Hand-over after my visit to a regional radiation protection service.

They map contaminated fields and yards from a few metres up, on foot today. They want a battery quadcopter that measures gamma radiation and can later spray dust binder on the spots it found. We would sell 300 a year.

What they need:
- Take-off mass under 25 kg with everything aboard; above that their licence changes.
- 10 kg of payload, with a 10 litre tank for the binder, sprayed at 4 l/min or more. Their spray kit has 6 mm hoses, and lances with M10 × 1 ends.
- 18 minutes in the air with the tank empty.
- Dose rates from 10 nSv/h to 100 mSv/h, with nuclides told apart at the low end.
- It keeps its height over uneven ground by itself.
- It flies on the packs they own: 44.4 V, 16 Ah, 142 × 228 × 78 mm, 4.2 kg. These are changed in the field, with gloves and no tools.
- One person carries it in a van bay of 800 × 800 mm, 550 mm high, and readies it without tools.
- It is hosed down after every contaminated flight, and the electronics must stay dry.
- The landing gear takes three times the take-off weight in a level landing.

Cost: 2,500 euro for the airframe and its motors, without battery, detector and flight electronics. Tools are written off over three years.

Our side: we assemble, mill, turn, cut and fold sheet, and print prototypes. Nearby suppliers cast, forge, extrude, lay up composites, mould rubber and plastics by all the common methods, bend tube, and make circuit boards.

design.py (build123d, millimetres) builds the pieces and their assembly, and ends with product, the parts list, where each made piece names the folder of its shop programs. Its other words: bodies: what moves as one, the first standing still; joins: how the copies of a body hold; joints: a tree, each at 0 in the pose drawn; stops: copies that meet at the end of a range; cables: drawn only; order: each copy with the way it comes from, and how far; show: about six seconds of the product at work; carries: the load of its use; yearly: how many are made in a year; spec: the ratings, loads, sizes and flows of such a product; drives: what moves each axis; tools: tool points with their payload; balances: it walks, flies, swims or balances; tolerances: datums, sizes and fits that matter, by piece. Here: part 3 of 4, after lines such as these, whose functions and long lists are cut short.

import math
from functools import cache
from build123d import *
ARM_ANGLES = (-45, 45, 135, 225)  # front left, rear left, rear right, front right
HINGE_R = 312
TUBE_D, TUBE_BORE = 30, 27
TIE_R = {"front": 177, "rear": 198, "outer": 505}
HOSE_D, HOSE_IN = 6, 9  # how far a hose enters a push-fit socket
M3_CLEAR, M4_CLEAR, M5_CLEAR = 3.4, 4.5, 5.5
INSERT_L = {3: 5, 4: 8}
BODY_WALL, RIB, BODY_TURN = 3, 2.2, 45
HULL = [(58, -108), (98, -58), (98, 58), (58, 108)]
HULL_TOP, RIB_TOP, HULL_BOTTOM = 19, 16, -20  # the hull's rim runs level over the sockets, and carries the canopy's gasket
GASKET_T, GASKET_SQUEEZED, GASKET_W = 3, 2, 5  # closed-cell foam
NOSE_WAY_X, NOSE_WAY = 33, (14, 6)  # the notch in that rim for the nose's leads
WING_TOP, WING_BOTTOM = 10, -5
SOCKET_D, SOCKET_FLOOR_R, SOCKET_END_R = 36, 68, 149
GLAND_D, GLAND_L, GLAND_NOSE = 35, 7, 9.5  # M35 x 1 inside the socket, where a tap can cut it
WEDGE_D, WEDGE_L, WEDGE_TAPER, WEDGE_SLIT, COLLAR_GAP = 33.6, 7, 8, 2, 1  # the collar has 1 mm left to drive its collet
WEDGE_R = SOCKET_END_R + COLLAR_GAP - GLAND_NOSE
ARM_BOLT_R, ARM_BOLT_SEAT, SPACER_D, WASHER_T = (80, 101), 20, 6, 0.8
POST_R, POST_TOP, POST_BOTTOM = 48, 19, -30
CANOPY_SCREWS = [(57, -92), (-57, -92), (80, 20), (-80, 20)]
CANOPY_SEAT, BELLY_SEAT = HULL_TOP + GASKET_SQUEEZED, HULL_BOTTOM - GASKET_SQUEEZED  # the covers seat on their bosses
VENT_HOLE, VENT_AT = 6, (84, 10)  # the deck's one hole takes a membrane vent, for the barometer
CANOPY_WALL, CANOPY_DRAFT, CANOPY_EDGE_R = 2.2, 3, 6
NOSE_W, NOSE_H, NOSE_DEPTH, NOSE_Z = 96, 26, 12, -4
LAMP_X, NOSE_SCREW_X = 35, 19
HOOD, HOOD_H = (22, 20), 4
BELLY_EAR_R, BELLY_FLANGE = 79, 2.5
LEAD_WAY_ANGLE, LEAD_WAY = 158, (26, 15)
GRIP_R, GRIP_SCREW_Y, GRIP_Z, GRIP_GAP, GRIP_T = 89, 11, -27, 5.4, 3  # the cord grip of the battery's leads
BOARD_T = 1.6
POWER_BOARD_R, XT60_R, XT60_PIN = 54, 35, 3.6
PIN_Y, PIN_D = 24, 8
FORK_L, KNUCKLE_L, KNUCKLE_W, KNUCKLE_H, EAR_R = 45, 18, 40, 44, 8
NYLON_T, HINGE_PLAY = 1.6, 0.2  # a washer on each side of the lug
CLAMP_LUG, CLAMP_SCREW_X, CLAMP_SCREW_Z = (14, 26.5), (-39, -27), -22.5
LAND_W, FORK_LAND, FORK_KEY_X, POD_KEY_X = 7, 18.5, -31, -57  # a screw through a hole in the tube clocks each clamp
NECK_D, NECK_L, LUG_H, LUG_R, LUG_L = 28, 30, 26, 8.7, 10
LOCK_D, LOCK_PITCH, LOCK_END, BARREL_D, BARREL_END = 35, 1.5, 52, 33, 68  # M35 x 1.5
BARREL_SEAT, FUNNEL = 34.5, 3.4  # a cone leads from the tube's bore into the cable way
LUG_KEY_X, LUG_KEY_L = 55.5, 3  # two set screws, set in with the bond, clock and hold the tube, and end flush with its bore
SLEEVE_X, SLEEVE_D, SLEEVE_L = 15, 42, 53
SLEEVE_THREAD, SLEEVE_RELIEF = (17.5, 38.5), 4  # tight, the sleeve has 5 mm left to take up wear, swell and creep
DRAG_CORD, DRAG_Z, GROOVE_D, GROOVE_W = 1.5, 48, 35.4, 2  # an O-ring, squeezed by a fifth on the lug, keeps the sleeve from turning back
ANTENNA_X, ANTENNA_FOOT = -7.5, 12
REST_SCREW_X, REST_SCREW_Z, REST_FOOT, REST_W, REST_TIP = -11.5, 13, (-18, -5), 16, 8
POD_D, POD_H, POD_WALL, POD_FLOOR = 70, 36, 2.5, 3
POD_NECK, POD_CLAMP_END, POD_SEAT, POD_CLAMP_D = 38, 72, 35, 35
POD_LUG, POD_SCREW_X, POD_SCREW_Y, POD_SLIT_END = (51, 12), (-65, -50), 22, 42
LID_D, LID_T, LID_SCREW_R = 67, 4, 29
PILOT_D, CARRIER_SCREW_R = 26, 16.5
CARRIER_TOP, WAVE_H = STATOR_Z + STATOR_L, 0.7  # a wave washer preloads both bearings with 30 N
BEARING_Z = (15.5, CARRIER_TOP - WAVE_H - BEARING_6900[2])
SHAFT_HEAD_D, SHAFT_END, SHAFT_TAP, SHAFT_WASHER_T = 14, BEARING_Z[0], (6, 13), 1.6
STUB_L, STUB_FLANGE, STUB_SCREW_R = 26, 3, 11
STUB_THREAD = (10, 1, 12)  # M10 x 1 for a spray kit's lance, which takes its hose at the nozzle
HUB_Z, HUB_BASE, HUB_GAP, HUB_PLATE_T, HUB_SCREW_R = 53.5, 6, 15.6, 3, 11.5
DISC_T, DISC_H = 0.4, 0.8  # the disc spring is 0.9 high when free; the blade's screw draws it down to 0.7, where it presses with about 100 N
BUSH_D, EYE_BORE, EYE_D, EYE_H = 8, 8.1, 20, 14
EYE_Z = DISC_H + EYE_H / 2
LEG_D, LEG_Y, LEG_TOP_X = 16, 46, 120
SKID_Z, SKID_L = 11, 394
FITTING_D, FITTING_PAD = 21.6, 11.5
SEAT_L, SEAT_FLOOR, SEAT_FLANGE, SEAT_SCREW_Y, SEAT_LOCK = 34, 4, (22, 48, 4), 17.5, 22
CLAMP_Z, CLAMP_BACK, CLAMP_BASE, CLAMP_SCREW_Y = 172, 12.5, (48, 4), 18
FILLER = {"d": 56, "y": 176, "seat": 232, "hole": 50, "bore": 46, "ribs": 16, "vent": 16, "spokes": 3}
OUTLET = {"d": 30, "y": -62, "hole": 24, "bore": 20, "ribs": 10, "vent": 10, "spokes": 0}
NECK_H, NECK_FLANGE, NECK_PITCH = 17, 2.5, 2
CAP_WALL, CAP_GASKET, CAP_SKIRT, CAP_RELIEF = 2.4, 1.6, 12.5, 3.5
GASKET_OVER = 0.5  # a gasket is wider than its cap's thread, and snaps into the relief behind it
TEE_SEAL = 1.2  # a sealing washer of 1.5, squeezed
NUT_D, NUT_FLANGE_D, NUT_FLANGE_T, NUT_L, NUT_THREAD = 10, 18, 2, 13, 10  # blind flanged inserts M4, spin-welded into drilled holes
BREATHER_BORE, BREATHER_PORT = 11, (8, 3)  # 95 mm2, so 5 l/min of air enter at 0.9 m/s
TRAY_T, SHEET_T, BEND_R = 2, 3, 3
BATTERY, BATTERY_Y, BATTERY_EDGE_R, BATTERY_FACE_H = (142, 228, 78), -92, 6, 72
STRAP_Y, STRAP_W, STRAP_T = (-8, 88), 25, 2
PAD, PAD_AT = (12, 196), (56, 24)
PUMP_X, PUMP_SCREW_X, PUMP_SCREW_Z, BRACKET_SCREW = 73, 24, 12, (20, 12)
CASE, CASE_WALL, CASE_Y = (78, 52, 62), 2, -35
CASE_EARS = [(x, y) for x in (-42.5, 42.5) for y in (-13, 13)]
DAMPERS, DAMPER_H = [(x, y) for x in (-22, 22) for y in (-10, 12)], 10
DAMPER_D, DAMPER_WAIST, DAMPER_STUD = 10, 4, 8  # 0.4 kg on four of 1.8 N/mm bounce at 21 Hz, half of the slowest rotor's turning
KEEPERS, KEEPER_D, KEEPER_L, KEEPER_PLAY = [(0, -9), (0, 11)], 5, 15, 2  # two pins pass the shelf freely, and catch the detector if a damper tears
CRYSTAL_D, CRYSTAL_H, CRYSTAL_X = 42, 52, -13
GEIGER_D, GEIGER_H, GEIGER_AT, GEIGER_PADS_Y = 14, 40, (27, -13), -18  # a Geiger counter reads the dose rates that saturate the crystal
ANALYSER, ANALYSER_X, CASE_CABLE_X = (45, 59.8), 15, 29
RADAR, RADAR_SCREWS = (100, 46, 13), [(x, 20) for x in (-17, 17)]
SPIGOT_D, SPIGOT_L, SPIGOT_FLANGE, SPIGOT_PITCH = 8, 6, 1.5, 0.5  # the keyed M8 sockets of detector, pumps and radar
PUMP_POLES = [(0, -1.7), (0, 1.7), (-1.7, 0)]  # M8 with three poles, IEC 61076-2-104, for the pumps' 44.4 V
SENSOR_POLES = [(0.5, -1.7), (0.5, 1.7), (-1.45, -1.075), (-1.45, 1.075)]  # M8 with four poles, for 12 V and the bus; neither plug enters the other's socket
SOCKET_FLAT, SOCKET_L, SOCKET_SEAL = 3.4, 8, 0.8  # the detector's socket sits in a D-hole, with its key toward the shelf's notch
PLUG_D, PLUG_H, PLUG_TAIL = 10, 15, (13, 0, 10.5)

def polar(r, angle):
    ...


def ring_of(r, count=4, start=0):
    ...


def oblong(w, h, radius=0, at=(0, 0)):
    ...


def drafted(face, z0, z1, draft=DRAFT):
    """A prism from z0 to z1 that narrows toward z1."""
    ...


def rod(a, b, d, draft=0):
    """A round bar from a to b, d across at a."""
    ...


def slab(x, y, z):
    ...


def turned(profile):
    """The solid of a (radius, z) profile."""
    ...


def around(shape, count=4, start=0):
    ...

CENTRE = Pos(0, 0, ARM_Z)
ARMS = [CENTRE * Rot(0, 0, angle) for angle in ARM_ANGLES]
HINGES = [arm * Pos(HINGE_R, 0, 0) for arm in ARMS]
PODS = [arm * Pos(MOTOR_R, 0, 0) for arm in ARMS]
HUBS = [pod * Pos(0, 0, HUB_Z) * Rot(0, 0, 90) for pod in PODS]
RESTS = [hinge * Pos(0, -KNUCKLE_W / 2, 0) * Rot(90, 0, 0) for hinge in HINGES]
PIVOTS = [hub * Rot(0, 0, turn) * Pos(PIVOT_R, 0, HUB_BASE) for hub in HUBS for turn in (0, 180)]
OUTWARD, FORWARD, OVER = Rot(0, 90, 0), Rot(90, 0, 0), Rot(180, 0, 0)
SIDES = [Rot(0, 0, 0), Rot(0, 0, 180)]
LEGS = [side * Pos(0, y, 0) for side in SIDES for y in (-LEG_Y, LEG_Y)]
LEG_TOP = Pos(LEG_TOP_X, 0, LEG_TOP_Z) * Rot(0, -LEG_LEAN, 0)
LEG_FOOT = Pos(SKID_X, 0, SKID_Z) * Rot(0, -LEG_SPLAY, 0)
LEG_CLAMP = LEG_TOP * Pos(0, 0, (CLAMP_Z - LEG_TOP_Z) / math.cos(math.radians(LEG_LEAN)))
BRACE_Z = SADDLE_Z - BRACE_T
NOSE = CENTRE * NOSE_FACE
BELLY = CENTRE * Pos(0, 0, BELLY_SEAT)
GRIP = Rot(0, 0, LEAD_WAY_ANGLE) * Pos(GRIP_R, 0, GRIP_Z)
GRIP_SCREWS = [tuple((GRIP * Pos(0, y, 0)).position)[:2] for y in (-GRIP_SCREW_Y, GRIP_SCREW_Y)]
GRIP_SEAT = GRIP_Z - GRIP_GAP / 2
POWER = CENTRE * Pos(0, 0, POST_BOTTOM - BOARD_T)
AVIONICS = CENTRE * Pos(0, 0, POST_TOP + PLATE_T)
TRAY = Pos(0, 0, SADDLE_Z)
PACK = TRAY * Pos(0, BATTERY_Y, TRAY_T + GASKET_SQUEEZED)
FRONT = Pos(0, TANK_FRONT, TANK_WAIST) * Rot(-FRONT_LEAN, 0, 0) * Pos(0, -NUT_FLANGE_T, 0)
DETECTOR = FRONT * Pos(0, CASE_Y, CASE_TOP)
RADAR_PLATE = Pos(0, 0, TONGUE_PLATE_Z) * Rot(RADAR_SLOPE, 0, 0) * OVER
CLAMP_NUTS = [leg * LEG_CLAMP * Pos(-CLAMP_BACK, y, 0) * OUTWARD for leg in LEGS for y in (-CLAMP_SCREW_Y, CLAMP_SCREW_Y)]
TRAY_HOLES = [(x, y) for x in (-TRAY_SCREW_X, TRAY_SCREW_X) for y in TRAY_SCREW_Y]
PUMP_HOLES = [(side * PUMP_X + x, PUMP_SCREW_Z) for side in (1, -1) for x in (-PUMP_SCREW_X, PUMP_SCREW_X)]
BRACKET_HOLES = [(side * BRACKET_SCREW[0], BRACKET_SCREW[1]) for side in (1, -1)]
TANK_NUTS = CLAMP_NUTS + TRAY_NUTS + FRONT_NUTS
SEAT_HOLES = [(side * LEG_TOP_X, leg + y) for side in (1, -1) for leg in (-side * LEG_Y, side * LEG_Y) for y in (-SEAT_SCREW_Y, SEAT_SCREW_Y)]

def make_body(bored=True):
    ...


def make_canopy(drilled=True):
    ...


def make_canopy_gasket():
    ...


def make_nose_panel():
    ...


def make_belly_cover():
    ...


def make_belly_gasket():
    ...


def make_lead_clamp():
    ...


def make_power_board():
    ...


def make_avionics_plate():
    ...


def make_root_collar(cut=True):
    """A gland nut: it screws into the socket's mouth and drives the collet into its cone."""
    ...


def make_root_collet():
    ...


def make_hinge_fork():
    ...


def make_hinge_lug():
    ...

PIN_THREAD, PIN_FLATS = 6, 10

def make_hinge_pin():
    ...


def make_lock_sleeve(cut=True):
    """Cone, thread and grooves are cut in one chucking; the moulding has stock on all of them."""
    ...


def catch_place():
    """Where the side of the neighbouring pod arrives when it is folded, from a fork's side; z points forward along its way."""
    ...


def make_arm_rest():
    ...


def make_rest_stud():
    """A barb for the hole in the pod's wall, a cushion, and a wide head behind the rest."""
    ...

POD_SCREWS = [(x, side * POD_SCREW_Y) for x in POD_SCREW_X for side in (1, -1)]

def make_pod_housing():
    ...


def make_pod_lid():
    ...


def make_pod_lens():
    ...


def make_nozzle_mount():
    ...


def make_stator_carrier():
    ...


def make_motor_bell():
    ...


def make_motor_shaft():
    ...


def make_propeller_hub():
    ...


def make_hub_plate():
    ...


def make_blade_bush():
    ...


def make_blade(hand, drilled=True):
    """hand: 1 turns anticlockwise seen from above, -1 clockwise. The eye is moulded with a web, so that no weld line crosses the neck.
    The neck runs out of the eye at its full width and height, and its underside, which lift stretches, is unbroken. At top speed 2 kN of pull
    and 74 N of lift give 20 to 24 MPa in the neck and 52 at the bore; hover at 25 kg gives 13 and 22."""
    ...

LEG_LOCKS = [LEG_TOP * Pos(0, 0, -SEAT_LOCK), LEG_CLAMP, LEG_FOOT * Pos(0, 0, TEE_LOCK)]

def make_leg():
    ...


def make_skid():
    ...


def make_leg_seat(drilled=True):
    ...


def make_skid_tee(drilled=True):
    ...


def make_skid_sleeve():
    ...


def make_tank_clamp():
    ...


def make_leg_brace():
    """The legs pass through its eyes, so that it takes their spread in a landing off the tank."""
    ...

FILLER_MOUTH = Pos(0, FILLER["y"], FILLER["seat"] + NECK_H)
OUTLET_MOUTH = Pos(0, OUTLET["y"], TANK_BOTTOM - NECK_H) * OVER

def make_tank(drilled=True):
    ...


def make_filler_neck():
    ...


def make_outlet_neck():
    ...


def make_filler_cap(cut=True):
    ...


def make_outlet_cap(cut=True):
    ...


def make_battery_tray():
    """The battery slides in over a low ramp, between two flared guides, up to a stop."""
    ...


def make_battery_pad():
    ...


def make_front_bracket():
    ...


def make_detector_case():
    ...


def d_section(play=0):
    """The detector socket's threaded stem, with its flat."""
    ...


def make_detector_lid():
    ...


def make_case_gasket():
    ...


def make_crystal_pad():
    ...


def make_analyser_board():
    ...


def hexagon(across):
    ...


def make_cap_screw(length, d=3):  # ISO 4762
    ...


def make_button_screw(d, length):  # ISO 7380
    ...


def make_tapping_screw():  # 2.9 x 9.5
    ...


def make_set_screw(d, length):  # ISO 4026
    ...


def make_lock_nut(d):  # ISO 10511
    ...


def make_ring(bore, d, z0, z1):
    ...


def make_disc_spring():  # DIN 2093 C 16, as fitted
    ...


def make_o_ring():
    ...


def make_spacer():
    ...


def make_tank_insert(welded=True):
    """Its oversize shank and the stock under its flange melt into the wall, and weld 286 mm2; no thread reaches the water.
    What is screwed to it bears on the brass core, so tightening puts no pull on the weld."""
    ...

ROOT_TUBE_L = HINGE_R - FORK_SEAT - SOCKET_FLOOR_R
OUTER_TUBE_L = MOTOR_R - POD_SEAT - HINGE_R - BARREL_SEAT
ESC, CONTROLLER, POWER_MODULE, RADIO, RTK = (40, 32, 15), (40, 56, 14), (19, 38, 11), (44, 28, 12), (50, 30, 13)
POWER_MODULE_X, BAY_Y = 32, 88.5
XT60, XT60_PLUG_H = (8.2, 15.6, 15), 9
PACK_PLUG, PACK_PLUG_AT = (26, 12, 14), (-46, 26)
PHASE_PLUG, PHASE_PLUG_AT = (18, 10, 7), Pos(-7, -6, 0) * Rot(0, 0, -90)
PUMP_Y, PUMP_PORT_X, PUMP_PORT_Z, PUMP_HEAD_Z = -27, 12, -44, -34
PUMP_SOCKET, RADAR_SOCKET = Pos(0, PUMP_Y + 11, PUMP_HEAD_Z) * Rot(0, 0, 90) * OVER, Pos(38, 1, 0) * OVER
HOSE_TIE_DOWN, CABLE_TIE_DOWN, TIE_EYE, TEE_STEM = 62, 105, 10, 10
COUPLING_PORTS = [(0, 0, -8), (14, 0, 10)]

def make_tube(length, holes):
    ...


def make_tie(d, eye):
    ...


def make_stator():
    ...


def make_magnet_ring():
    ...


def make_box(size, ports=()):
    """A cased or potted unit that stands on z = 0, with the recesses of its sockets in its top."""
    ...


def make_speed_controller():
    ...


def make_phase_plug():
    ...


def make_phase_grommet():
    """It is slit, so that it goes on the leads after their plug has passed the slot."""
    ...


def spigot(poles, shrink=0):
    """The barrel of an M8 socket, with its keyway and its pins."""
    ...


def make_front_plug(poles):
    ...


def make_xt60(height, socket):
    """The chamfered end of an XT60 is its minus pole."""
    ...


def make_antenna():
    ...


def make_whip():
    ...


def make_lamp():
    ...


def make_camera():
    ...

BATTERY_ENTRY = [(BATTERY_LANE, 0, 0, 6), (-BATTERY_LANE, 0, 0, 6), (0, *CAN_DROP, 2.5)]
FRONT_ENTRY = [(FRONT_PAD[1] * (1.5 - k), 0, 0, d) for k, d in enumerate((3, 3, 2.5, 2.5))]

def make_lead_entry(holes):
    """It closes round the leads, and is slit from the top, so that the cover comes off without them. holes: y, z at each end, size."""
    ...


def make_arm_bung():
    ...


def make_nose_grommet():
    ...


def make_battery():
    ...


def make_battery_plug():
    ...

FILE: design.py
def make_strap():
    w, h = BATTERY[0], BATTERY[2] + TRAY_T + GASKET_SQUEEZED
    with BuildPart() as strap:
        with BuildSketch(Plane.XZ) as loop:
            add(oblong(w + 2 * STRAP_T, h + 2 * STRAP_T, at=(0, h / 2)))
            add(oblong(w, h, at=(0, h / 2)), mode=Mode.SUBTRACT)
            fillet([v for v in loop.vertices() if v.Y > h + 0.5], BATTERY_EDGE_R + STRAP_T)
            fillet([v for v in loop.vertices() if abs(v.Y - h) < 0.01], BATTERY_EDGE_R)
        extrude(amount=STRAP_W / 2, both=True)
    return strap.part


def make_pump_motor():
    with BuildPart() as motor:
        add(turned([(0, -6), (20, -6), (20, 20), (18, 23), (8, 23), (7, 26), (0, 26)]).moved(Pos(0, PUMP_Y, 0)))
        add(slab((-PUMP_SCREW_X - 4.5, PUMP_SCREW_X + 4.5), (-SHEET_T - 2, -SHEET_T), (PUMP_SCREW_Z - 8, PUMP_SCREW_Z + 8)))
        add(slab((-10, 10), (-10, -SHEET_T - 1), (PUMP_SCREW_Z - 8, PUMP_SCREW_Z + 6)))
        add([rod((x, 0, PUMP_SCREW_Z), (x, -6, PUMP_SCREW_Z), M4_CLEAR) for x in (-PUMP_SCREW_X, PUMP_SCREW_X)], mode=Mode.SUBTRACT)
    return motor.part


def make_pump_head():
    with BuildPart() as head:
        for z0, z1, size in ((-6, -13, 44), (-13, -22, 38), (-22, -29, 44), (-29, PUMP_HEAD_Z, 34)):
            add(drafted(oblong(size, size, 7, (0, PUMP_Y)), z0, z1, 0))
        add([rod((x, PUMP_Y + y, -8), (x, PUMP_Y + y, -33), 6) for x in (-18, 18) for y in (-18, 18)])
        add(rod((0, PUMP_Y, -18), (0, PUMP_Y - 26, -18), 15))  # pressure switch
        add(spigot(PUMP_POLES).moved(PUMP_SOCKET))
        r, floor = HOSE_D / 2 + 0.1, PUMP_PORT_Z + HOSE_IN
        for x in (-PUMP_PORT_X, PUMP_PORT_X):  # push-fit sockets for the 6 mm hose
            add(turned([(0, -33), (5.5, -33), (5.5, PUMP_PORT_Z + 2), (4.5, PUMP_PORT_Z + 2), (4.5, PUMP_PORT_Z), (r + 0.4, PUMP_PORT_Z), (r, PUMP_PORT_Z + 0.4), (r, floor), (0, floor)]).moved(Pos(x, PUMP_Y, 0)))
    return head.part


def make_outlet_tee():
    with BuildPart() as tee:
        add(turned([(0, -TEE_STEM), (5, -TEE_STEM), (5, 0), (7.5, 0), (7.5, 3), (5.5, 3), (5.5, 9), (0, 9)]))
        add(rod((-15, 0, 9), (15, 0, 9), 12))
        add(rod((0, 0, -TEE_STEM), (0, 0, 9), 6).fuse(rod((-15, 0, 9), (15, 0, 9), 6.4)), mode=Mode.SUBTRACT)
    return tee.part


def make_hose_coupling():
    """Both pumps feed it; its socket stays shut until a nozzle line is plugged in."""
    foot, side = COUPLING_PORTS
    with BuildPart() as coupling:
        add(turned([(0, foot[2]), (TIE_EYE / 2, foot[2]), (TIE_EYE / 2, 3), (5.6, 3), (5.6, 22), (5, 23), (3, 23), (3, 19), (0, 19)]))
        add(rod((0, 0, side[2]), side, TIE_EYE))
        add(rod(foot, (0, 0, side[2] + 4), 6.4).fuse(rod((0, 0, side[2]), side, 6.2)), mode=Mode.SUBTRACT)
    return coupling.part


def make_thin_nut(d, across, height):
    with BuildPart() as nut:
        extrude(hexagon(across), height)
        Hole(d / 2)
    return nut.part


def make_case_socket():
    with BuildPart() as socket:
        extrude(hexagon(PLUG_D + 1), SPIGOT_FLANGE)
        extrude(d_section(), SOCKET_L, dir=(0, 0, -1))
        add(spigot(SENSOR_POLES).moved(Pos(0, 0, SPIGOT_FLANGE)))
    return socket.part


def barb(hole, bore, wall):
    """The profile of a hollow stem that snaps into a hole."""
    r = hole / 2
    return [(bore / 2, -wall - 3), (r - 0.4, -wall - 3), (r + 0.4, -wall - 0.6), (r + 0.4, -wall), (r, -wall), (r, 0)]


def make_vent():
    """Its membrane passes air and holds water back."""
    with BuildPart() as vent:
        add(turned([*barb(VENT_HOLE, 3, BODY_WALL), (5.5, 0), (5.5, 1), (4.5, 2), (1.5, 2)]))
    return vent.part


def make_breather():
    """Air enters under its hood; the umbrella inside, which lifts at 5 mbar and shuts against slosh, is not drawn."""
    r, (w, h) = FILLER["vent"] / 2 + 3, BREATHER_PORT
    with BuildPart() as valve:
        add(turned([*barb(FILLER["vent"], BREATHER_BORE, CAP_WALL), (r, 0), (r, h + 2), (r - 1, h + 3), (0, h + 3), (0, h + 1.5), (BREATHER_BORE / 2, h + 1.5)]))
        add(around(slab((0, r), (-w / 2, w / 2), (1.5, h + 1.5))), mode=Mode.SUBTRACT)
    return valve.part


def make_radar():
    w, length, h = RADAR
    with BuildPart() as radar:
        extrude(oblong(w, length, 16, (0, length / 2 - 10)), h)
        chamfer(radar.edges().group_by(Axis.Z)[-1], 3)
        add(spigot(SENSOR_POLES).moved(RADAR_SOCKET))
        add([rod((*at, 0), (*at, 6), 3) for at in RADAR_SCREWS], mode=Mode.SUBTRACT)
    return radar.part


def make_damper():
    with BuildPart() as damper:
        half = [(0, -DAMPER_STUD), (1.5, -DAMPER_STUD), (1.5, 0), (DAMPER_D / 2, 0), (DAMPER_D / 2, 1), (DAMPER_WAIST / 2 + 0.6, 1.6), (DAMPER_WAIST / 2, 2.6)]
        add(turned([*half, *((r, DAMPER_H - z) for r, z in reversed(half))]))
    return damper.part


def make_crystal():
    r = CRYSTAL_D / 2
    with BuildPart() as can:
        add(turned([(0, 0), (r - 0.6, 0), (r, 0.6), (r, 41), (r - 1, 41), (r - 1, CRYSTAL_H), (0, CRYSTAL_H)]))
    return can.part


def make_geiger_counter():
    r = GEIGER_D / 2
    with BuildPart() as can:
        add(turned([(0, 0), (r - 0.6, 0), (r, 0.6), (r, GEIGER_H), (0, GEIGER_H)]))
    return can.part


# ---- Assembly
def spots(place, points, z=0, turn=Rot(0, 0, 0)):
    return [place * Pos(*at, z) * turn for at in points]


FRONT_ARMS, REAR_ARMS = (0, 3), (1, 2)
STUB_PODS = (2, 3)
LIDS = [pod * Pos(0, 0, -POD_H / 2) for pod in PODS]
XT60S = [POWER * Rot(0, 0, angle) * Pos(XT60_R, 0, BOARD_T) for angle in ARM_ANGLES]
ARM_BOLTS = [arm * Pos(r, 0, 0) for arm in ARMS for r in ARM_BOLT_R]
FORK_TOPS, FORK_BOTTOMS = ([hinge * turn * Pos(ANTENNA_X, 0, KNUCKLE_H / 2) for hinge in HINGES] for turn in (Rot(0, 0, 0), OVER))
SKIDS = [side * LEG_FOOT for side in SIDES]
HOSE_TIES = [LEGS[k] * LEG_TOP * Pos(0, 0, -HOSE_TIE_DOWN) * Rot(0, 0, turn) for k, turn in ((0, -120), (3, 120))]
CABLE_TIE = LEGS[0] * LEG_TOP * Pos(0, 0, -CABLE_TIE_DOWN)
TIE_CENTRE = Pos(LEG_D / 2 + 1 + TIE_EYE / 2, 0, 0)
COUPLING = HOSE_TIES[0] * TIE_CENTRE * Rot(0, 0, 20)
PUMPS = [FRONT * Pos(side * PUMP_X, 0, 0) for side in (1, -1)]
CASE_FLOOR = DETECTOR * Pos(0, 0, CASE_WALL - CASE[2])
CASE_SOCKET = DETECTOR * Pos(CASE_CABLE_X, 0, SHEET_T + SOCKET_SEAL)
NOSE_GROMMET = CENTRE * Pos(NOSE_WAY_X, HULL[0][1] + BODY_WALL / 2, HULL_TOP)
ENTRIES = [BELLY * Rot(0, 0, LEAD_WAY_ANGLE) * side for side in SIDES]
FRONT_PLUGS = [*(place * PUMP_SOCKET for place in PUMPS), CASE_SOCKET * Pos(0, 0, SPIGOT_FLANGE), FRONT * RADAR_PLATE * RADAR_SOCKET]

TUBE_KEYS = [place for hinge, pod in zip(HINGES, PODS) for place in (hinge * Pos(FORK_KEY_X, 0, FORK_LAND), pod * Pos(POD_KEY_X, 0, POD_H / 2))]
ANALYSER_PLACE = CASE_FLOOR * Pos(ANALYSER_X, 0, ANALYSER[1] / 2) * Rot(0, 90, 0) * Rot(0, 0, 90)
CAPS = [mouth * Pos(0, 0, CAP_GASKET) for mouth in (FILLER_MOUTH, OUTLET_MOUTH)]
OUTLET_TEE = CAPS[1] * Pos(0, 0, CAP_WALL + TEE_SEAL)
M3_INSERTS = [*spots(CENTRE, ring_of(POST_R), POST_TOP), *spots(CENTRE, CANOPY_SCREWS, CANOPY_SEAT), *spots(CENTRE, ring_of(POST_R), POST_BOTTOM, OVER),
              *spots(CENTRE, ring_of(BELLY_EAR_R), BELLY_SEAT, OVER), *spots(CENTRE, GRIP_SCREWS, GRIP_SEAT, OVER), *spots(DETECTOR, CASE_EARS)]

if __name__ == "__main__":
    m3x6, m3x8, m4x10, m4x12 = (make_button_screw(*size) for size in ((3, 6), (3, 8), (4, 10), (4, 12)))
    lock_nut, tapping_screw, set_screw, lug_screw, o_ring, tank_insert = make_lock_nut(4), make_tapping_screw(), make_set_screw(6, 6), make_set_screw(3, LUG_KEY_L), make_o_ring(), make_tank_insert()
    root_tube = make_tube(ROOT_TUBE_L, [*((r - SOCKET_FLOOR_R, SPACER_D + 0.1) for r in ARM_BOLT_R), (HINGE_R + FORK_KEY_X - SOCKET_FLOOR_R, 3.05)])
    outer_tube = make_tube(OUTER_TUBE_L, [(LUG_KEY_X - BARREL_SEAT, 3.05), (OUTER_TUBE_L + POD_SEAT + POD_KEY_X, 3.05)])
    spacer, collet, phase_plug, pump_plug, front_plug = make_spacer(), make_root_collet(), make_phase_plug(), make_front_plug(PUMP_POLES), make_front_plug(SENSOR_POLES)
    arm_tie, leg_tie, socket, plug = make_tie(TUBE_D, HOSE_D), make_tie(LEG_D, TIE_EYE), make_xt60(XT60[2], True), make_xt60(XT60_PLUG_H, False)
    bung, lamp, antenna, whip, pin = make_arm_bung(), make_lamp(), make_antenna(), make_whip(), make_hinge_pin()
    lid, stub, carrier, bell, shaft = make_pod_lid(), make_nozzle_mount(), make_stator_carrier(), make_motor_bell(), make_motor_shaft()
    stator, magnets, esc = make_stator(), make_magnet_ring(), make_speed_controller()
    disc_spring, stud, strap, pad = make_disc_spring(), make_rest_stud(), make_strap(), make_battery_pad()
    hub, hub_plate, bush = make_propeller_hub(), make_hub_plate(), make_blade_bush()
    leg, skid, foot, clamp, brace = make_leg(), make_skid(), make_skid_sleeve(), make_tank_clamp(), make_leg_brace()
    pump_motor, pump_head, damper, grommet = make_pump_motor(), make_pump_head(), make_damper(), make_phase_grommet()
    assembly = Compound(children=[
        CENTRE * Rot(0, 0, -BODY_TURN) * make_body(),  # Body-1
        CENTRE * make_canopy(),  # Canopy-1
        CENTRE * Pos(0, 0, HULL_TOP) * make_canopy_gasket(),  # Canopy gasket-1
        NOSE_GROMMET * make_nose_grommet(),  # Nose grommet-1
        CENTRE * Pos(*VENT_AT, BODY_WALL / 2) * make_vent(),  # Hull vent-1
        *[arm * bung for arm in ARMS],  # Arm bung
        *[place * m3x8 for place in spots(CENTRE, CANOPY_SCREWS, CANOPY_SEAT + 2)],  # Canopy screw
        NOSE * make_nose_panel(),  # Nose panel-1
        *[NOSE * Pos(side * NOSE_SCREW_X, 0, -CANOPY_WALL) * OVER * tapping_screw for side in (1, -1)],  # Nose screw
        *[NOSE * Pos(side * LAMP_X, 0, NOSE_DEPTH) * lamp for side in (1, -1)],  # Lamp
        NOSE * Pos(0, 0, NOSE_DEPTH + HOOD_H - 2) * make_camera(),  # Camera-1
        *[place * make_ring(3, 4, -INSERT_L[3], 0) for place in M3_INSERTS],  # Insert M3
        *[place * make_ring(4, 5, -INSERT_L[4], 0) for place in spots(CENTRE, SEAT_HOLES, WING_BOTTOM, OVER)],  # Insert M4
        BELLY * make_belly_cover(),  # Belly cover-1
        CENTRE * Pos(0, 0, HULL_BOTTOM - GASKET_T) * make_belly_gasket(),  # Belly gasket-1
        ENTRIES[0] * make_lead_entry(BATTERY_ENTRY),  # Battery lead grommet-1
        ENTRIES[1] * make_lead_entry(FRONT_ENTRY),  # Front lead grommet-1
        *[place * m3x8 for place in spots(BELLY, ring_of(BELLY_EAR_R), -BELLY_FLANGE, OVER)],  # Belly screw
        CENTRE * GRIP * Pos(0, 0, -GRIP_GAP / 2 - GRIP_T) * make_lead_clamp(),  # Lead clamp-1
        *[place * m3x8 for place in spots(CENTRE, GRIP_SCREWS, GRIP_SEAT - GRIP_T, OVER)],  # Grip screw
        POWER * make_power_board(),  # Power board-1
        *[place * m3x6 for place in spots(POWER, ring_of(POST_R), 0, OVER)],  # Board screw
        *[place * socket for place in XT60S],  # Arm socket
        *[place * Pos(0, 0, XT60[2]) * plug for place in XT60S],  # Arm plug
        CENTRE * Pos(0, 0, POST_TOP) * make_avionics_plate(),  # Avionics plate-1
        *[place * m3x6 for place in spots(AVIONICS, ring_of(POST_R))],  # Plate screw
        AVIONICS * make_box(CONTROLLER, [(0, 23, 30, 4), (0, -23, 30, 4)]),  # Flight controller-1
        AVIONICS * Pos(POWER_MODULE_X, 0, 0) * make_box(POWER_MODULE, [(0, 14, 10, 4)]),  # Power module-1
        CENTRE * Pos(0, -BAY_Y, BODY_WALL / 2) * make_box(RADIO, [(0, 9, 20, 4)]),  # Radio-1
        CENTRE * Pos(0, BAY_Y, BODY_WALL / 2) * make_box(RTK, [(0, -12, 20, 4)]),  # Satellite receiver-1
        *[arm * Pos(SOCKET_FLOOR_R, 0, 0) * root_tube for arm in ARMS],  # Root tube
        *[place * spacer for place in ARM_BOLTS],  # Arm spacer
        *[place * turn * Pos(0, 0, ARM_BOLT_SEAT) * make_ring(4.3, 9, 0, WASHER_T) for turn in (Rot(0, 0, 0), OVER) for place in ARM_BOLTS],  # Arm washer
        *[place * Pos(0, 0, ARM_BOLT_SEAT + WASHER_T) * make_cap_screw(50, 4) for place in ARM_BOLTS],  # Arm bolt
        *[place * OVER * Pos(0, 0, ARM_BOLT_SEAT + WASHER_T) * lock_nut for place in ARM_BOLTS],  # Arm nut
        *[arm * Pos(SOCKET_END_R + COLLAR_GAP, 0, 0) * OUTWARD * make_root_collar() for arm in ARMS],  # Root collar
        *[arm * Pos(WEDGE_R, 0, 0) * OUTWARD * OVER * collet for arm in ARMS],  # Root collet
        *[arm * Pos(TIE_R["front" if k in FRONT_ARMS else "rear"], 0, 0) * OUTWARD * arm_tie for k, arm in enumerate(ARMS)],  # Root tie
        *[hinge * make_hinge_fork() for hinge in HINGES],  # Hinge fork
        *[hinge * Pos(x, -CLAMP_LUG[0] / 2, CLAMP_SCREW_Z) * FORWARD * make_cap_screw(14) for hinge in HINGES for x in CLAMP_SCREW_X],  # Fork screw
        *[hinge * Pos(0, PIN_Y, KNUCKLE_H / 2) * pin for hinge in HINGES],  # Hinge pin
        *[hinge * Pos(0, PIN_Y, -KNUCKLE_H / 2) * OVER * make_ring(6.4, 12, 0, 1.6) for hinge in HINGES],  # Pin washer
        *[hinge * Pos(0, PIN_Y, -KNUCKLE_H / 2 - 1.6) * OVER * make_lock_nut(PIN_THREAD) for hinge in HINGES],  # Hinge nut
        *[hinge * Pos(0, PIN_Y, z) * make_ring(8.4, 16, 0, NYLON_T) for hinge in HINGES for z in (LUG_H / 2, -LUG_H / 2 - NYLON_T)],  # Hinge washer
        *[place * make_button_screw(3, 5) for place in TUBE_KEYS],  # Key screw
        *[place * make_arm_rest() for place in RESTS],  # Arm rest
        *[place * catch_place() * stud for place in RESTS],  # Rest stud
        *[place * Pos(REST_SCREW_X, z, SHEET_T) * m3x8 for place in RESTS for z in (-REST_SCREW_Z, REST_SCREW_Z)],  # Rest screw
        *[FORK_TOPS[k] * antenna for k in FRONT_ARMS],  # Satellite antenna
        *[FORK_BOTTOMS[k] * whip for k in REAR_ARMS],  # Radio antenna
        *[(FORK_BOTTOMS if k in FRONT_ARMS else FORK_TOPS)[k] * set_screw for k in range(4)],  # Blanking screw
        *[hinge * make_hinge_lug() for hinge in HINGES],  # Hinge lug
        *[hinge * Pos(SLEEVE_X, 0, 0) * OUTWARD * make_lock_sleeve() for hinge in HINGES],  # Lock sleeve
        *[hinge * Pos(SLEEVE_X + DRAG_Z, 0, 0) * OUTWARD * o_ring for hinge in HINGES],  # Drag ring
        *[hinge * Pos(BARREL_SEAT, 0, 0) * outer_tube for hinge in HINGES],  # Outer tube
        *[hinge * turn * Pos(LUG_KEY_X, 0, BARREL_D / 2) * lug_screw for hinge in HINGES for turn in (Rot(0, 0, 0), OVER)],  # Lug screw
        *[arm * Pos(TIE_R["outer"], 0, 0) * OUTWARD * arm_tie for arm in ARMS],  # Outer tie
        *[pod * make_pod_housing() for pod in PODS],  # Pod housing
        *[place * make_cap_screw(12) for pod in PODS for place in spots(pod, POD_SCREWS, POD_LUG[1] / 2)],  # Pod screw
        *[pod * make_pod_lens() for pod in PODS],  # Pod lens
        *[place * lid for place in LIDS],  # Pod lid
        *[place * m3x8 for seat in LIDS for place in spots(seat, ring_of(LID_SCREW_R, 4, 45), 0, OVER)],  # Lid screw
        *[place * Pos(0, 0, LID_T) * esc for place in LIDS],  # Speed controller
        *[place * Pos(0, 0, LID_T + ESC[2]) * PHASE_PLUG_AT * phase_plug for place in LIDS],  # Phase plug
        *[pod * Pos(0, 0, POD_H / 2 - POD_FLOOR) * grommet for pod in PODS],  # Phase grommet
        *[LIDS[k] * stub for k in STUB_PODS],  # Nozzle mount
        *[place * m3x6 for k in STUB_PODS for place in spots(LIDS[k], ring_of(STUB_SCREW_R, 2), -STUB_FLANGE, OVER)],  # Mount screw
        *[pod * carrier for pod in PODS],  # Stator carrier
        *[place * make_cap_screw(8) for pod in PODS for place in spots(pod, ring_of(CARRIER_SCREW_R, 4, 45), POD_H / 2 - POD_FLOOR, OVER)],  # Carrier screw
        *[pod * stator for pod in PODS],  # Stator
        *[pod * Pos(0, 0, z) * make_ring(13.9, 22, 0, 6) for pod in PODS for z in BEARING_Z],  # Bearing outer ring
        *[pod * Pos(0, 0, z) * make_ring(10, 13.8, 0, 6) for pod in PODS for z in BEARING_Z],  # Bearing inner ring
        *[pod * bell for pod in PODS],  # Motor bell
        *[pod * magnets for pod in PODS],  # Magnet ring
        *[pod * shaft for pod in PODS],  # Motor shaft
        *[pod * Pos(0, 0, CARRIER_TOP - WAVE_H) * make_ring(10.2, 13.5, 0, WAVE_H) for pod in PODS],  # Wave washer
        *[pod * Pos(0, 0, SHAFT_END) * OVER * make_ring(6.4, 12, 0, SHAFT_WASHER_T) for pod in PODS],  # Shaft washer
        *[pod * Pos(0, 0, SHAFT_END - SHAFT_WASHER_T) * OVER * make_button_screw(SHAFT_TAP[0], 12) for pod in PODS],  # Shaft screw
        *[place * hub for place in HUBS],  # Propeller hub
        *[place * Pos(0, 0, HUB_BASE + HUB_GAP) * hub_plate for place in HUBS],  # Hub plate
        *[place * make_cap_screw(30) for seat in HUBS for place in spots(seat, ring_of(HUB_SCREW_R, 4, 45), HUB_BASE + HUB_GAP + HUB_PLATE_T)],  # Hub screw
        *[place * bush for place in PIVOTS],  # Blade bush
        *[place * disc_spring for place in PIVOTS],  # Blade spring
        *[place * make_ring(8.2, 16, DISC_H + EYE_H, HUB_GAP) for place in PIVOTS],  # Blade washer
        *[place * Pos(0, 0, HUB_GAP + HUB_PLATE_T) * make_button_screw(5, 25) for place in PIVOTS],  # Blade screw
        *[PIVOTS[k] * Pos(0, 0, EYE_Z) * make_blade(1) for k in (0, 1, 4, 5)],  # Blade CCW
        *[PIVOTS[k] * Pos(0, 0, EYE_Z) * make_blade(-1) for k in (2, 3, 6, 7)],  # Blade CW
        *[place * leg for place in LEGS],  # Leg
        *[place * LEG_TOP * make_leg_seat() for place in LEGS],  # Leg seat
        *[place * m4x12 for place in spots(CENTRE, SEAT_HOLES, WING_BOTTOM - SEAT_FLANGE[2], OVER)],  # Seat screw
        *[place * LEG_CLAMP * clamp for place in LEGS],  # Tank clamp
        *[Pos(0, y, BRACE_Z) * brace for y in (-LEG_Y, LEG_Y)],  # Leg brace
        *[place * LEG_FOOT * make_skid_tee() for place in LEGS],  # Skid tee
        *[place * lock * Pos(FITTING_PAD, 0, 0) * OUTWARD * m3x8 for place in LEGS for lock in (*LEG_LOCKS, LEG_FOOT)],  # Locating screw
        *[place * skid for place in SKIDS],  # Skid
        *[place * Rot(turn, 0, 0) * Pos(0, 0, SKID_L / 2) * foot for place in SKIDS for turn in (90, -90)],  # Skid sleeve
        *[place * leg_tie for place in (*HOSE_TIES, CABLE_TIE)],  # Leg tie
        COUPLING * make_hose_coupling(),  # Hose coupling-1
        make_tank(),  # Tank-1
        *[place * tank_insert for place in TANK_NUTS],  # Tank insert
        *[place * Pos(0, 0, CLAMP_BASE[1]) * m4x12 for place in CLAMP_NUTS],  # Clamp screw
        FILLER_MOUTH * make_filler_neck(),  # Filler neck-1
        OUTLET_MOUTH * make_outlet_neck(),  # Outlet neck-1
        CAPS[0] * make_filler_cap(),  # Filler cap-1
        FILLER_MOUTH * make_ring(FILLER["bore"], FILLER["d"] + GASKET_OVER, 0, 2),  # Filler gasket-1
        CAPS[0] * Pos(0, 0, CAP_WALL) * make_breather(),  # Breather valve-1
        CAPS[1] * make_outlet_cap(),  # Outlet cap-1
        OUTLET_MOUTH * make_ring(OUTLET["bore"], OUTLET["d"] + GASKET_OVER, 0, 2),  # Outlet gasket-1
        OUTLET_TEE * make_outlet_tee(),  # Outlet tee-1
        CAPS[1] * make_ring(10, 15, CAP_WALL, CAP_WALL + 1.5),  # Tee seal-1
        CAPS[1] * OVER * make_thin_nut(10, 16, 5),  # Outlet nut-1
        TRAY * make_battery_tray(),  # Battery tray-1
        *[place * m4x10 for place in spots(TRAY, TRAY_HOLES, TRAY_T)],  # Tray screw
        *[TRAY * Pos(side * PAD_AT[0], PAD_AT[1], TRAY_T) * pad for side in (1, -1)],  # Battery pad
        PACK * make_battery(),  # Battery-1
        PACK * Pos(*PACK_PLUG_AT, BATTERY[2]) * make_battery_plug(),  # Battery plug-1
        *[TRAY * Pos(0, y, 0) * strap for y in STRAP_Y],  # Battery strap
        FRONT * make_front_bracket(),  # Front bracket-1
        *[FRONT * Pos(x, -SHEET_T - 2, z) * FORWARD * m4x12 for x, z in PUMP_HOLES],  # Pump screw
        *[FRONT * Pos(x, -SHEET_T, z) * FORWARD * m4x10 for x, z in BRACKET_HOLES],  # Bracket screw
        *[place * pump_motor for place in PUMPS],  # Pump motor
        *[place * pump_head for place in PUMPS],  # Pump head
        FRONT * RADAR_PLATE * make_radar(),  # Radar altimeter-1
        *[place * m3x8 for place in spots(FRONT * RADAR_PLATE, RADAR_SCREWS, -SHEET_T, OVER)],  # Radar screw
        DETECTOR * make_detector_case(),  # Detector case-1
        DETECTOR * Pos(0, 0, -GASKET_T) * make_case_gasket(),  # Case gasket-1
        DETECTOR * make_detector_lid(),  # Detector lid-1
        CASE_SOCKET * make_case_socket(),  # Case socket-1
        CASE_SOCKET * make_ring(SPIGOT_D, PLUG_D + 1, -SOCKET_SEAL, 1 - SOCKET_SEAL),  # Socket seal-1
        DETECTOR * Pos(CASE_CABLE_X, 0, 0) * OVER * make_thin_nut(SPIGOT_D, 11, 2.5),  # Socket nut-1
        *[place * pump_plug for place in FRONT_PLUGS[:2]],  # Pump plug
        *[place * front_plug for place in FRONT_PLUGS[2:]],  # Front plug
        *[place * m3x8 for place in spots(DETECTOR, CASE_EARS, SHEET_T)],  # Case screw
        *[place * damper for place in spots(DETECTOR, DAMPERS, SHEET_T)],  # Damper
        *[place * make_lock_nut(3) for place in spots(DETECTOR, DAMPERS, 2 * SHEET_T + DAMPER_H) + spots(DETECTOR, DAMPERS, 0, OVER)],  # Damper nut
        *[place * make_ring(3.2, KEEPER_D, 0, KEEPER_L) for place in spots(DETECTOR, KEEPERS, SHEET_T)],  # Keeper sleeve
        *[place * make_ring(3.2, 14, 0, 1) for place in spots(DETECTOR, KEEPERS, SHEET_T + KEEPER_L)],  # Keeper washer
        *[place * make_button_screw(3, 20) for place in spots(DETECTOR, KEEPERS, SHEET_T + KEEPER_L + 1)],  # Keeper screw
        CASE_FLOOR * Pos(CRYSTAL_X, 0, 0) * make_crystal(),  # Crystal-1
        CASE_FLOOR * Pos(CRYSTAL_X, 0, CRYSTAL_H) * make_crystal_pad(),  # Crystal pad-1
        CASE_FLOOR * Pos(*GEIGER_AT, 0) * make_geiger_counter(),  # Geiger counter-1
        ANALYSER_PLACE * make_analyser_board(),  # Analyser board-1
    ])


# ---- Product
def made(name, material, finish, **more):
    return {name: {"folder": name.lower().replace(" ", "_"), "material": material, "finish": finish, **more}}


def bought(name, what, finish=None, material=None, grams=None, **more):
    given = {"bought": what, "finish": finish, "material": material, "grams": grams, **more}
    return {name: {key: value for key, value in given.items() if value is not None}}


def fasteners(what, *names, finish="blackened steel"):
    return {name: {"bought": what, "finish": finish} for name in names}


def thread(male, d, pitch, start, end):
    return {"male": male, "d": d, "pitch": pitch, "from": list(start), "to": list(end)}


def of(name, k=0, each=1):
    """The copies of a piece in the k-th group of so many."""
    return [f"{name}-{k * each + n + 1}" for n in range(each)]


def one(name, k):
    return f"{name}-{k + 1}"


def blade(k):
    return one("Blade CW" if k // 2 % 2 else "Blade CCW", k // 4 * 2 + k % 2)


def point(place, x=0, y=0, z=0):
    return [round(v, 3) for v in (place * Pos(x, y, z)).position]


def way(place, x=0, y=0, z=0):
    return [round(v, 5) for v in (place * Pos(x, y, z)).position - place.position]


NYLON, ANODISED, BLACK, CARBON = "#2b2c2e plastic", "#303133 anodised", "black plastic", "#232426 plastic"
HINGE_GREY, STAINLESS = "#47484b anodised", "stainless steel"
ALUMINIUM, STRONG, SHEET, FILLED = "aluminium 6061-T6", "aluminium 7075-T6", "aluminium 5052-H32", "PA6-GF30"
DISC_SPRING = "disc spring DIN 2093 C 16 x 8.2 x 0.4, free height 0.9"
PUMP = "diaphragm pump 48 V 25 W, 2.5 l/min, with pressure switch, push-fit ports for 6 mm hose and three-pole M8 socket"
MOTOR = "frameless outrunner motor 62 x 24, 24 slots, 28 poles, 130 rpm/V, 48 V, 33 A, 75 A peak"
# Each rotor lifts 61 N at 3200 rpm and 1.95 N m, which hovers 25 kg on 81% of the rated torque on average, 84% at the rear, and 148 N at 5000 rpm and 4.8 N m.
RATED_NM, PEAK_NM, TOP_RPM, THRUST = 2.4, 5.5, 5000, 147
# Blades are weighed and paired within 0.1 g, and each rotor is balanced with putty under its bell's top; neither has a program here
# Every screw that has no lock nut is set with medium threadlocker, which is not listed
PIECES = {
    **made("Body", FILLED, NYLON, threads=[thread(False, GLAND_D, 1, (*polar(SOCKET_END_R, a), 0), (*polar(SOCKET_END_R - GLAND_L - 1, a), 0)) for a in range(0, 360, 90)]),
    **made("Canopy", "ASA", "#1f7bf0 plastic"),
    **made("Canopy gasket", "foam", "black rubber"),
    **made("Nose panel", "ASA", NYLON),
    **made("Belly cover", "ASA", "#8c8e91 plastic"),
    **made("Belly gasket", "foam", "black rubber"),
    **made("Lead clamp", "phenolic laminate", NYLON),
    **made("Power board", "FR4", "#14301c plastic"),
    **made("Avionics plate", "phenolic laminate", NYLON),
    **made("Root collar", FILLED, NYLON, threads=[thread(True, GLAND_D, 1, (0, 0, -1), (0, 0, -GLAND_L))]),
    **made("Root collet", "acetal (POM)", BLACK),
    **made("Hinge fork", ALUMINIUM, HINGE_GREY),
    **made("Hinge lug", ALUMINIUM, HINGE_GREY, threads=[thread(True, LOCK_D, LOCK_PITCH, (NECK_L, 0, 0), (LOCK_END, 0, 0))]),
    **made("Hinge pin", "stainless steel 303", "stainless steel"),
    **made("Lock sleeve", FILLED, "#47484b plastic", threads=[thread(False, LOCK_D, LOCK_PITCH, (0, 0, SLEEVE_THREAD[0]), (0, 0, SLEEVE_THREAD[1]))]),
    **made("Arm rest", SHEET, ANODISED),
    **made("Rest stud", "rubber EPDM", "black rubber"),
    **made("Pod housing", ALUMINIUM, ANODISED),
    **made("Pod lens", "PC", "#d4d6d8 plastic"),
    **made("Pod lid", SHEET, ANODISED),
    **made("Nozzle mount", ALUMINIUM, ANODISED, threads=[thread(False, *STUB_THREAD[:2], (0, 0, -STUB_L), (0, 0, STUB_THREAD[2] - STUB_L))]),
    **made("Stator carrier", ALUMINIUM, "aluminium"),
    **made("Motor bell", ALUMINIUM, ANODISED),
    **made("Motor shaft", "stainless steel 303", "stainless steel"),
    **made("Propeller hub", STRONG, "aluminium"),
    **made("Hub plate", STRONG, "aluminium"),
    **made("Blade bush", "stainless steel 303", "stainless steel"),
    **made("Blade CCW", FILLED, "#38393b plastic"),
    **made("Blade CW", FILLED, "#38393b plastic"),
    **made("Leg", ALUMINIUM, ANODISED),
    **made("Leg seat", FILLED, NYLON),
    **made("Tank clamp", "aluminium 6063-T6", ANODISED),
    **made("Leg brace", SHEET, ANODISED),
    **made("Skid tee", FILLED, NYLON),
    **made("Skid", ALUMINIUM, ANODISED),
    **made("Skid sleeve", "rubber EPDM", "#38393b rubber"),
    **made("Tank", "HDPE", "#f1f1ef plastic"),
    **made("Filler neck", "HDPE", "#f1f1ef plastic", threads=[thread(True, FILLER["d"], NECK_PITCH, (0, 0, 0), (0, 0, 1 - CAP_SKIRT))]),
    **made("Outlet neck", "HDPE", "#f1f1ef plastic", threads=[thread(True, OUTLET["d"], NECK_PITCH, (0, 0, 0), (0, 0, 1 - CAP_SKIRT))]),
    **made("Filler cap", "PP", "#5b5d60 plastic", threads=[thread(False, FILLER["d"], NECK_PITCH, (0, 0, -CAP_SKIRT), (0, 0, -CAP_RELIEF))]),
    **made("Outlet cap", "PP", NYLON, threads=[thread(False, OUTLET["d"], NECK_PITCH, (0, 0, -CAP_SKIRT), (0, 0, -CAP_RELIEF))]),
    **made("Battery tray", SHEET, ANODISED),
    **made("Battery pad", "foam", "black rubber"),
    **made("Front bracket", SHEET, ANODISED),
    **made("Detector case", "ASA", "#38393b plastic"),
    **made("Detector lid", SHEET, ANODISED),
    **made("Case gasket", "foam", "black rubber"),
    **made("Crystal pad", "foam", "black rubber"),
    **made("Analyser board", "FR4", "#1c6b35 plastic"),
    **fasteners("ISO7380 M3x5", "Key screw"),
    **fasteners("ISO7380 M3x6", "Board screw", "Plate screw", "Mount screw"),
    **fasteners("ISO7380 M3x20", "Keeper screw"),
    **fasteners("ISO7380 M3x8", "Canopy screw", "Belly screw", "Grip screw", "Rest screw", "Lid screw", "Radar screw", "Case screw"),
    **fasteners("ISO7380 M3x8", "Locating screw", finish=STAINLESS),
    **fasteners("ISO7380 M4x10", "Tray screw", "Bracket screw", finish=STAINLESS),
    **fasteners("ISO7380 M4x12", "Seat screw", "Clamp screw", "Pump screw", finish=STAINLESS),
    **fasteners("ISO4762 M4x50", "Arm bolt"),
    **fasteners("ISO7380 M5x25", "Blade screw"),
    **fasteners("ISO7380 M6x12", "Shaft screw"),
    **fasteners("ISO4762 M3x8", "Carrier screw"),
    **fasteners("ISO4762 M3x14", "Fork screw"),
    **fasteners("ISO4762 M3x30", "Hub screw"),
    **fasteners("ISO4026 M6x6", "Blanking screw"),
    **fasteners("ISO4026 M3x3", "Lug screw", finish=STAINLESS),
    **fasteners("ISO10511 M3", "Damper nut"),
    **fasteners("ISO10511 M4", "Arm nut"),
    **fasteners("ISO7040 M6", "Hinge nut"),
    **fasteners("ISO7089 M4", "Arm washer"),
    **fasteners("ISO7089 M6", "Pin washer", "Shaft washer"),
    **fasteners("ISO4762 M3x12", "Pod screw", finish=STAINLESS),
    **bought("Nose screw", "TAPPING 2.9x9.5"),
    **bought("Insert M3", "INSERT M3x5"),
    **bought("Insert M4", "INSERT M4x8"),
    **bought("Hinge washer", "NYLON M8"),
    **bought("Arm spacer", "stainless round spacer 6 x 4.2, chamfered, 39.7 long", STAINLESS, "stainless steel"),
    **bought("Drag ring", "ORING 33x1.5"),
    **bought("Bearing outer ring", "BEARING 6900"),
    **bought("Bearing inner ring", "BEARING 6900"),
    **bought("Blade spring", DISC_SPRING, STAINLESS, "stainless spring steel 301"),
    **bought("Wave washer", "wave washer 10.2 x 13.5 x 0.2, free height 1.4", "steel", "spring steel", 0.1),
    **bought("Blade washer", "PTFE thrust washer 8 x 16 x 0.8", "white plastic", "PTFE"),

    **bought("Tank insert", "blind spin-weld insert M4, polyethylene round a knurled brass core, flange 18 with drive notches, shank 10.4 for a 10 mm hole", "#f1f1ef plastic", "HDPE", 3,
             threads=[thread(False, 4, 0.7, (0, 0, 0), (0, 0, -NUT_THREAD))]),
    **bought("Filler gasket", "flat gasket EPDM 46 x 56.5 x 2", "black rubber", "rubber EPDM"),
    **bought("Outlet gasket", "flat gasket EPDM 20 x 30.5 x 2", "black rubber", "rubber EPDM"),
    **bought("Breather valve", "snap-in tank breather valve for a 16 mm hole, opens at 5 mbar, 10 l/min at 15 mbar", BLACK, "PP"),
    **bought("Hull vent", "snap-in membrane vent plug for a 6 mm hole", "black rubber", "TPE"),
    **bought("Tee seal", "flat gasket EPDM 10 x 15 x 1.5", "black rubber", "rubber EPDM"),
    **bought("Battery lead grommet", "slit cable-entry grommet EPDM, 2 x 6 and 2.5", "black rubber", "rubber EPDM"),
    **bought("Front lead grommet", "slit cable-entry grommet EPDM, 2 x 3 and 2 x 2.5", "black rubber", "rubber EPDM"),
    **bought("Nose grommet", "slit edge grommet EPDM for seven leads of 1.3", "black rubber", "rubber EPDM"),
    **bought("Phase grommet", "slit oval grommet 22 x 13 for three leads of 3", "black rubber", "silicone"),
    **bought("Arm bung", "slit sealing insert EPDM for a 28.5 bore, 10 long, two lips, four holes", "black rubber", "rubber EPDM"),
    **bought("Socket seal", "flat gasket EPDM 8 x 11 x 1", "black rubber", "rubber EPDM"),
    **bought("Keeper sleeve", "nylon round spacer 5 x 3.2, 15 long", BLACK, "PA6"),
    **bought("Keeper washer", "wide washer 3.2 x 14 x 1", "blackened steel", "steel"),
    # The tubes come cut; their cross holes are drilled in one plane in a jig, which has no program here
    **bought("Root tube", "carbon fibre tube 30 x 27, 233 long", CARBON, "carbon fibre", 49),
    **bought("Outer tube", "carbon fibre tube 30 x 27, 315 long", CARBON, "carbon fibre", 66),
    **bought("Root tie", "nylon band clip for 30 mm tube, with a 6 mm eye", "#5b5d60 plastic", "PA6"),
    **bought("Outer tie", "nylon band clip for 30 mm tube, with a 6 mm eye", "#5b5d60 plastic", "PA6"),
    **bought("Leg tie", "nylon hose clip for 16 mm tube", NYLON, "PA6"),
    **bought("Stator", MOTOR, "copper", "steel", 345),
    **bought("Magnet ring", MOTOR, "steel", "steel", 84),
    **bought("Speed controller", "potted field-oriented speed controller 12S 80 A, battery current limited to 60 A, with speed signal and position lamp", BLACK, "plastic", 60),
    **bought("Phase plug", "keyed three-pole angled plug, 40 A, 80 A peak", "#e8b516 plastic", "PA6", 5),
    **bought("Pump plug", "keyed snap-on angled plug M8, three poles, 60 V 3 A", BLACK, "plastic", 5),
    **bought("Front plug", "keyed snap-on angled plug M8, four poles, 60 V 3 A", BLACK, "plastic", 5),
    **bought("Arm socket", "XT60 board socket, 60 A peak", "#e8b516 plastic", "PA6", 4),
    **bought("Arm plug", "XT60 cable plug, 60 A peak", "#e8b516 plastic", "PA6", 4),
    **bought("Flight controller", "flight controller 5 V 3 W with gyroscopes, accelerometers and barometer", "#55575a paint", "aluminium", 70),
    **bought("Power module", "power module 12S to 5 V 3 A and 12 V 2 A", BLACK, "plastic", 25),
    **bought("Radio", "control and data radio 5 V 2 W", BLACK, "plastic", 30),
    **bought("Satellite receiver", "two-antenna RTK receiver 5 V 2 W", "#55575a paint", "aluminium", 45),
    **bought("Satellite antenna", "helical satellite antenna with M6 foot", NYLON, "plastic", 20, threads=[thread(True, 6, 1, (0, 0, 0), (0, 0, -ANTENNA_FOOT))]),
    **bought("Radio antenna", "whip antenna 2.4 GHz with M6 foot", NYLON, "plastic", 6, threads=[thread(True, 6, 1, (0, 0, 0), (0, 0, -ANTENNA_FOOT))]),
    **bought("Lamp", "potted panel LED lamp 12 V 1 W", "#e9c04a plastic", "PC", 3),
    **bought("Camera", "potted camera 14 x 14, 12 V 1 W", "#44525c plastic", "plastic", 5),
    **bought("Battery", "lithium polymer battery 12S 44.4 V 16 Ah 20C in a hard plastic case, with 250 A fuse, protection board, thermistor and CAN gauge", "#2b2c2e plastic", "plastic", 4200),
    **bought("Battery plug", "anti-spark plug with two power and four signal pins, 110 A, 300 A peak", BLACK, "PA6", 20),
    **bought("Battery strap", "hook-and-loop webbing strap 25 x 2", "black fabric", "fabric", 12),
    **bought("Pump motor", PUMP, "#77797c paint", "steel", 190),
    **bought("Pump head", PUMP, BLACK, "plastic", 90),
    **bought("Outlet tee", "push-fit bulkhead tee M10 x 1 for 6 mm hose", BLACK, "plastic", 6, threads=[thread(True, 10, 1, (0, 0, 0), (0, 0, -TEE_STEM))]),
    **bought("Hose coupling", "push-fit tee for 6 mm hose with self-closing socket", BLACK, "plastic", 6),
    **bought("Outlet nut", "ISO4035 M10x1", "stainless steel"),
    **bought("Case socket", "sealed panel socket M8 for a D-hole, four poles with solder cups", STAINLESS, "brass", 4, threads=[thread(True, SPIGOT_D, SPIGOT_PITCH, (0, 0, 0), (0, 0, -SOCKET_L))]),
    **bought("Socket nut", "panel nut M8 x 0.5, 11 across flats", STAINLESS, "brass", threads=[thread(False, SPIGOT_D, SPIGOT_PITCH, (0, 0, 0), (0, 0, 2.5))]),
    **bought("Radar altimeter", "radar altimeter 24 GHz 12 V 2 W, with four-pole M8 socket", "#38393b plastic", "plastic", 85, threads=[thread(False, 3, 0.5, (*at, 0), (*at, 6)) for at in RADAR_SCREWS]),
    **bought("Damper", "waisted mount 10 x 10, silicone 30 Shore A, 1.8 N/mm, two M3 studs", "black rubber", "silicone", 2,
             threads=[thread(True, 3, 0.5, (0, 0, 0), (0, 0, -DAMPER_STUD)), thread(True, 3, 0.5, (0, 0, DAMPER_H), (0, 0, DAMPER_H + DAMPER_STUD))]),
    **bought("Crystal", "cerium bromide scintillator 38 x 38 with silicon photomultiplier and bias supply 12 V 0.06 W, sealed can", "aluminium", "aluminium", 270),
    **bought("Geiger counter", "energy-compensated Geiger-Mueller tube for 10 uSv/h to 1 Sv/h with bias supply 12 V 0.06 W and open-collector pulse output, sealed can 14 x 40", "aluminium", "aluminium", 14),
}

BODIES, JOINTS, STOPS, DRIVES = {"frame": ["Body-1"]}, [], [], []
BODY_INSERTS, CASE_INSERTS = of("Insert M3", 0, len(M3_INSERTS))[:-4], of("Insert M3", 0, len(M3_INSERTS))[-4:]
LEAD_GROMMETS = ["Battery lead grommet-1", "Front lead grommet-1"]
JOINS = [
    *[[copy, "Body-1", "press"] for copy in BODY_INSERTS + of("Insert M4", 0, 8)], *[[copy, "Detector case-1", "press"] for copy in CASE_INSERTS],
    *[[copy, "Tank-1", "weld"] for copy in of("Tank insert", 0, len(TANK_NUTS))], ["Breather valve-1", "Filler cap-1", "snap"], ["Hull vent-1", "Body-1", "snap"],
    *[[copy, "Body-1", "press"] for copy in of("Arm bung", 0, 4)],
    # Foam strips and avionics stick by their own adhesive tape, which is not drawn
    *[[copy, "Body-1", "glue"] for copy in ("Canopy gasket-1", "Belly gasket-1", "Nose grommet-1", "Radio-1", "Satellite receiver-1")],
    *[[copy, "Avionics plate-1", "glue"] for copy in ("Flight controller-1", "Power module-1")], *[[copy, "Battery tray-1", "glue"] for copy in of("Battery pad", 0, 2)],
    ["Case gasket-1", "Detector lid-1", "glue"], ["Crystal pad-1", "Crystal-1", "glue"], ["Crystal-1", "Detector case-1", "glue"], ["Geiger counter-1", "Detector case-1", "glue"],
    *[[copy, "Nose panel-1", "glue"] for copy in (*of("Lamp", 0, 2), "Camera-1")], *[[copy, "Belly cover-1", "glue"] for copy in LEAD_GROMMETS],
    *[[one("Skid sleeve", k), one("Skid", k // 2), "press"] for k in range(4)],
    ["Leg tie-1", "Leg-1", "clamp"], ["Leg tie-2", "Leg-4", "clamp"], ["Leg tie-3", "Leg-1", "clamp"], ["Leg tie-1", "Hose coupling-1", "clamp"],
    ["Filler neck-1", "Tank-1", "weld"], ["Outlet neck-1", "Tank-1", "weld"],
    # All plugs hold by their sprung contacts, and are pulled by hand; the straps close by hook and loop
    ["Battery plug-1", "Battery-1", "press"], *[[copy, "Battery-1", "tie"] for copy in of("Battery strap", 0, 2)],
    *[[one("Pump plug", k), one("Pump head", k), "press"] for k in range(2)], ["Front plug-1", "Case socket-1", "press"], ["Front plug-2", "Radar altimeter-1", "press"],
]
UNLOCKED, SLEEVE_OFF = 9 * 360, 37 * 360
UP, DOWN = [0, 0, 1], [0, 0, -1]
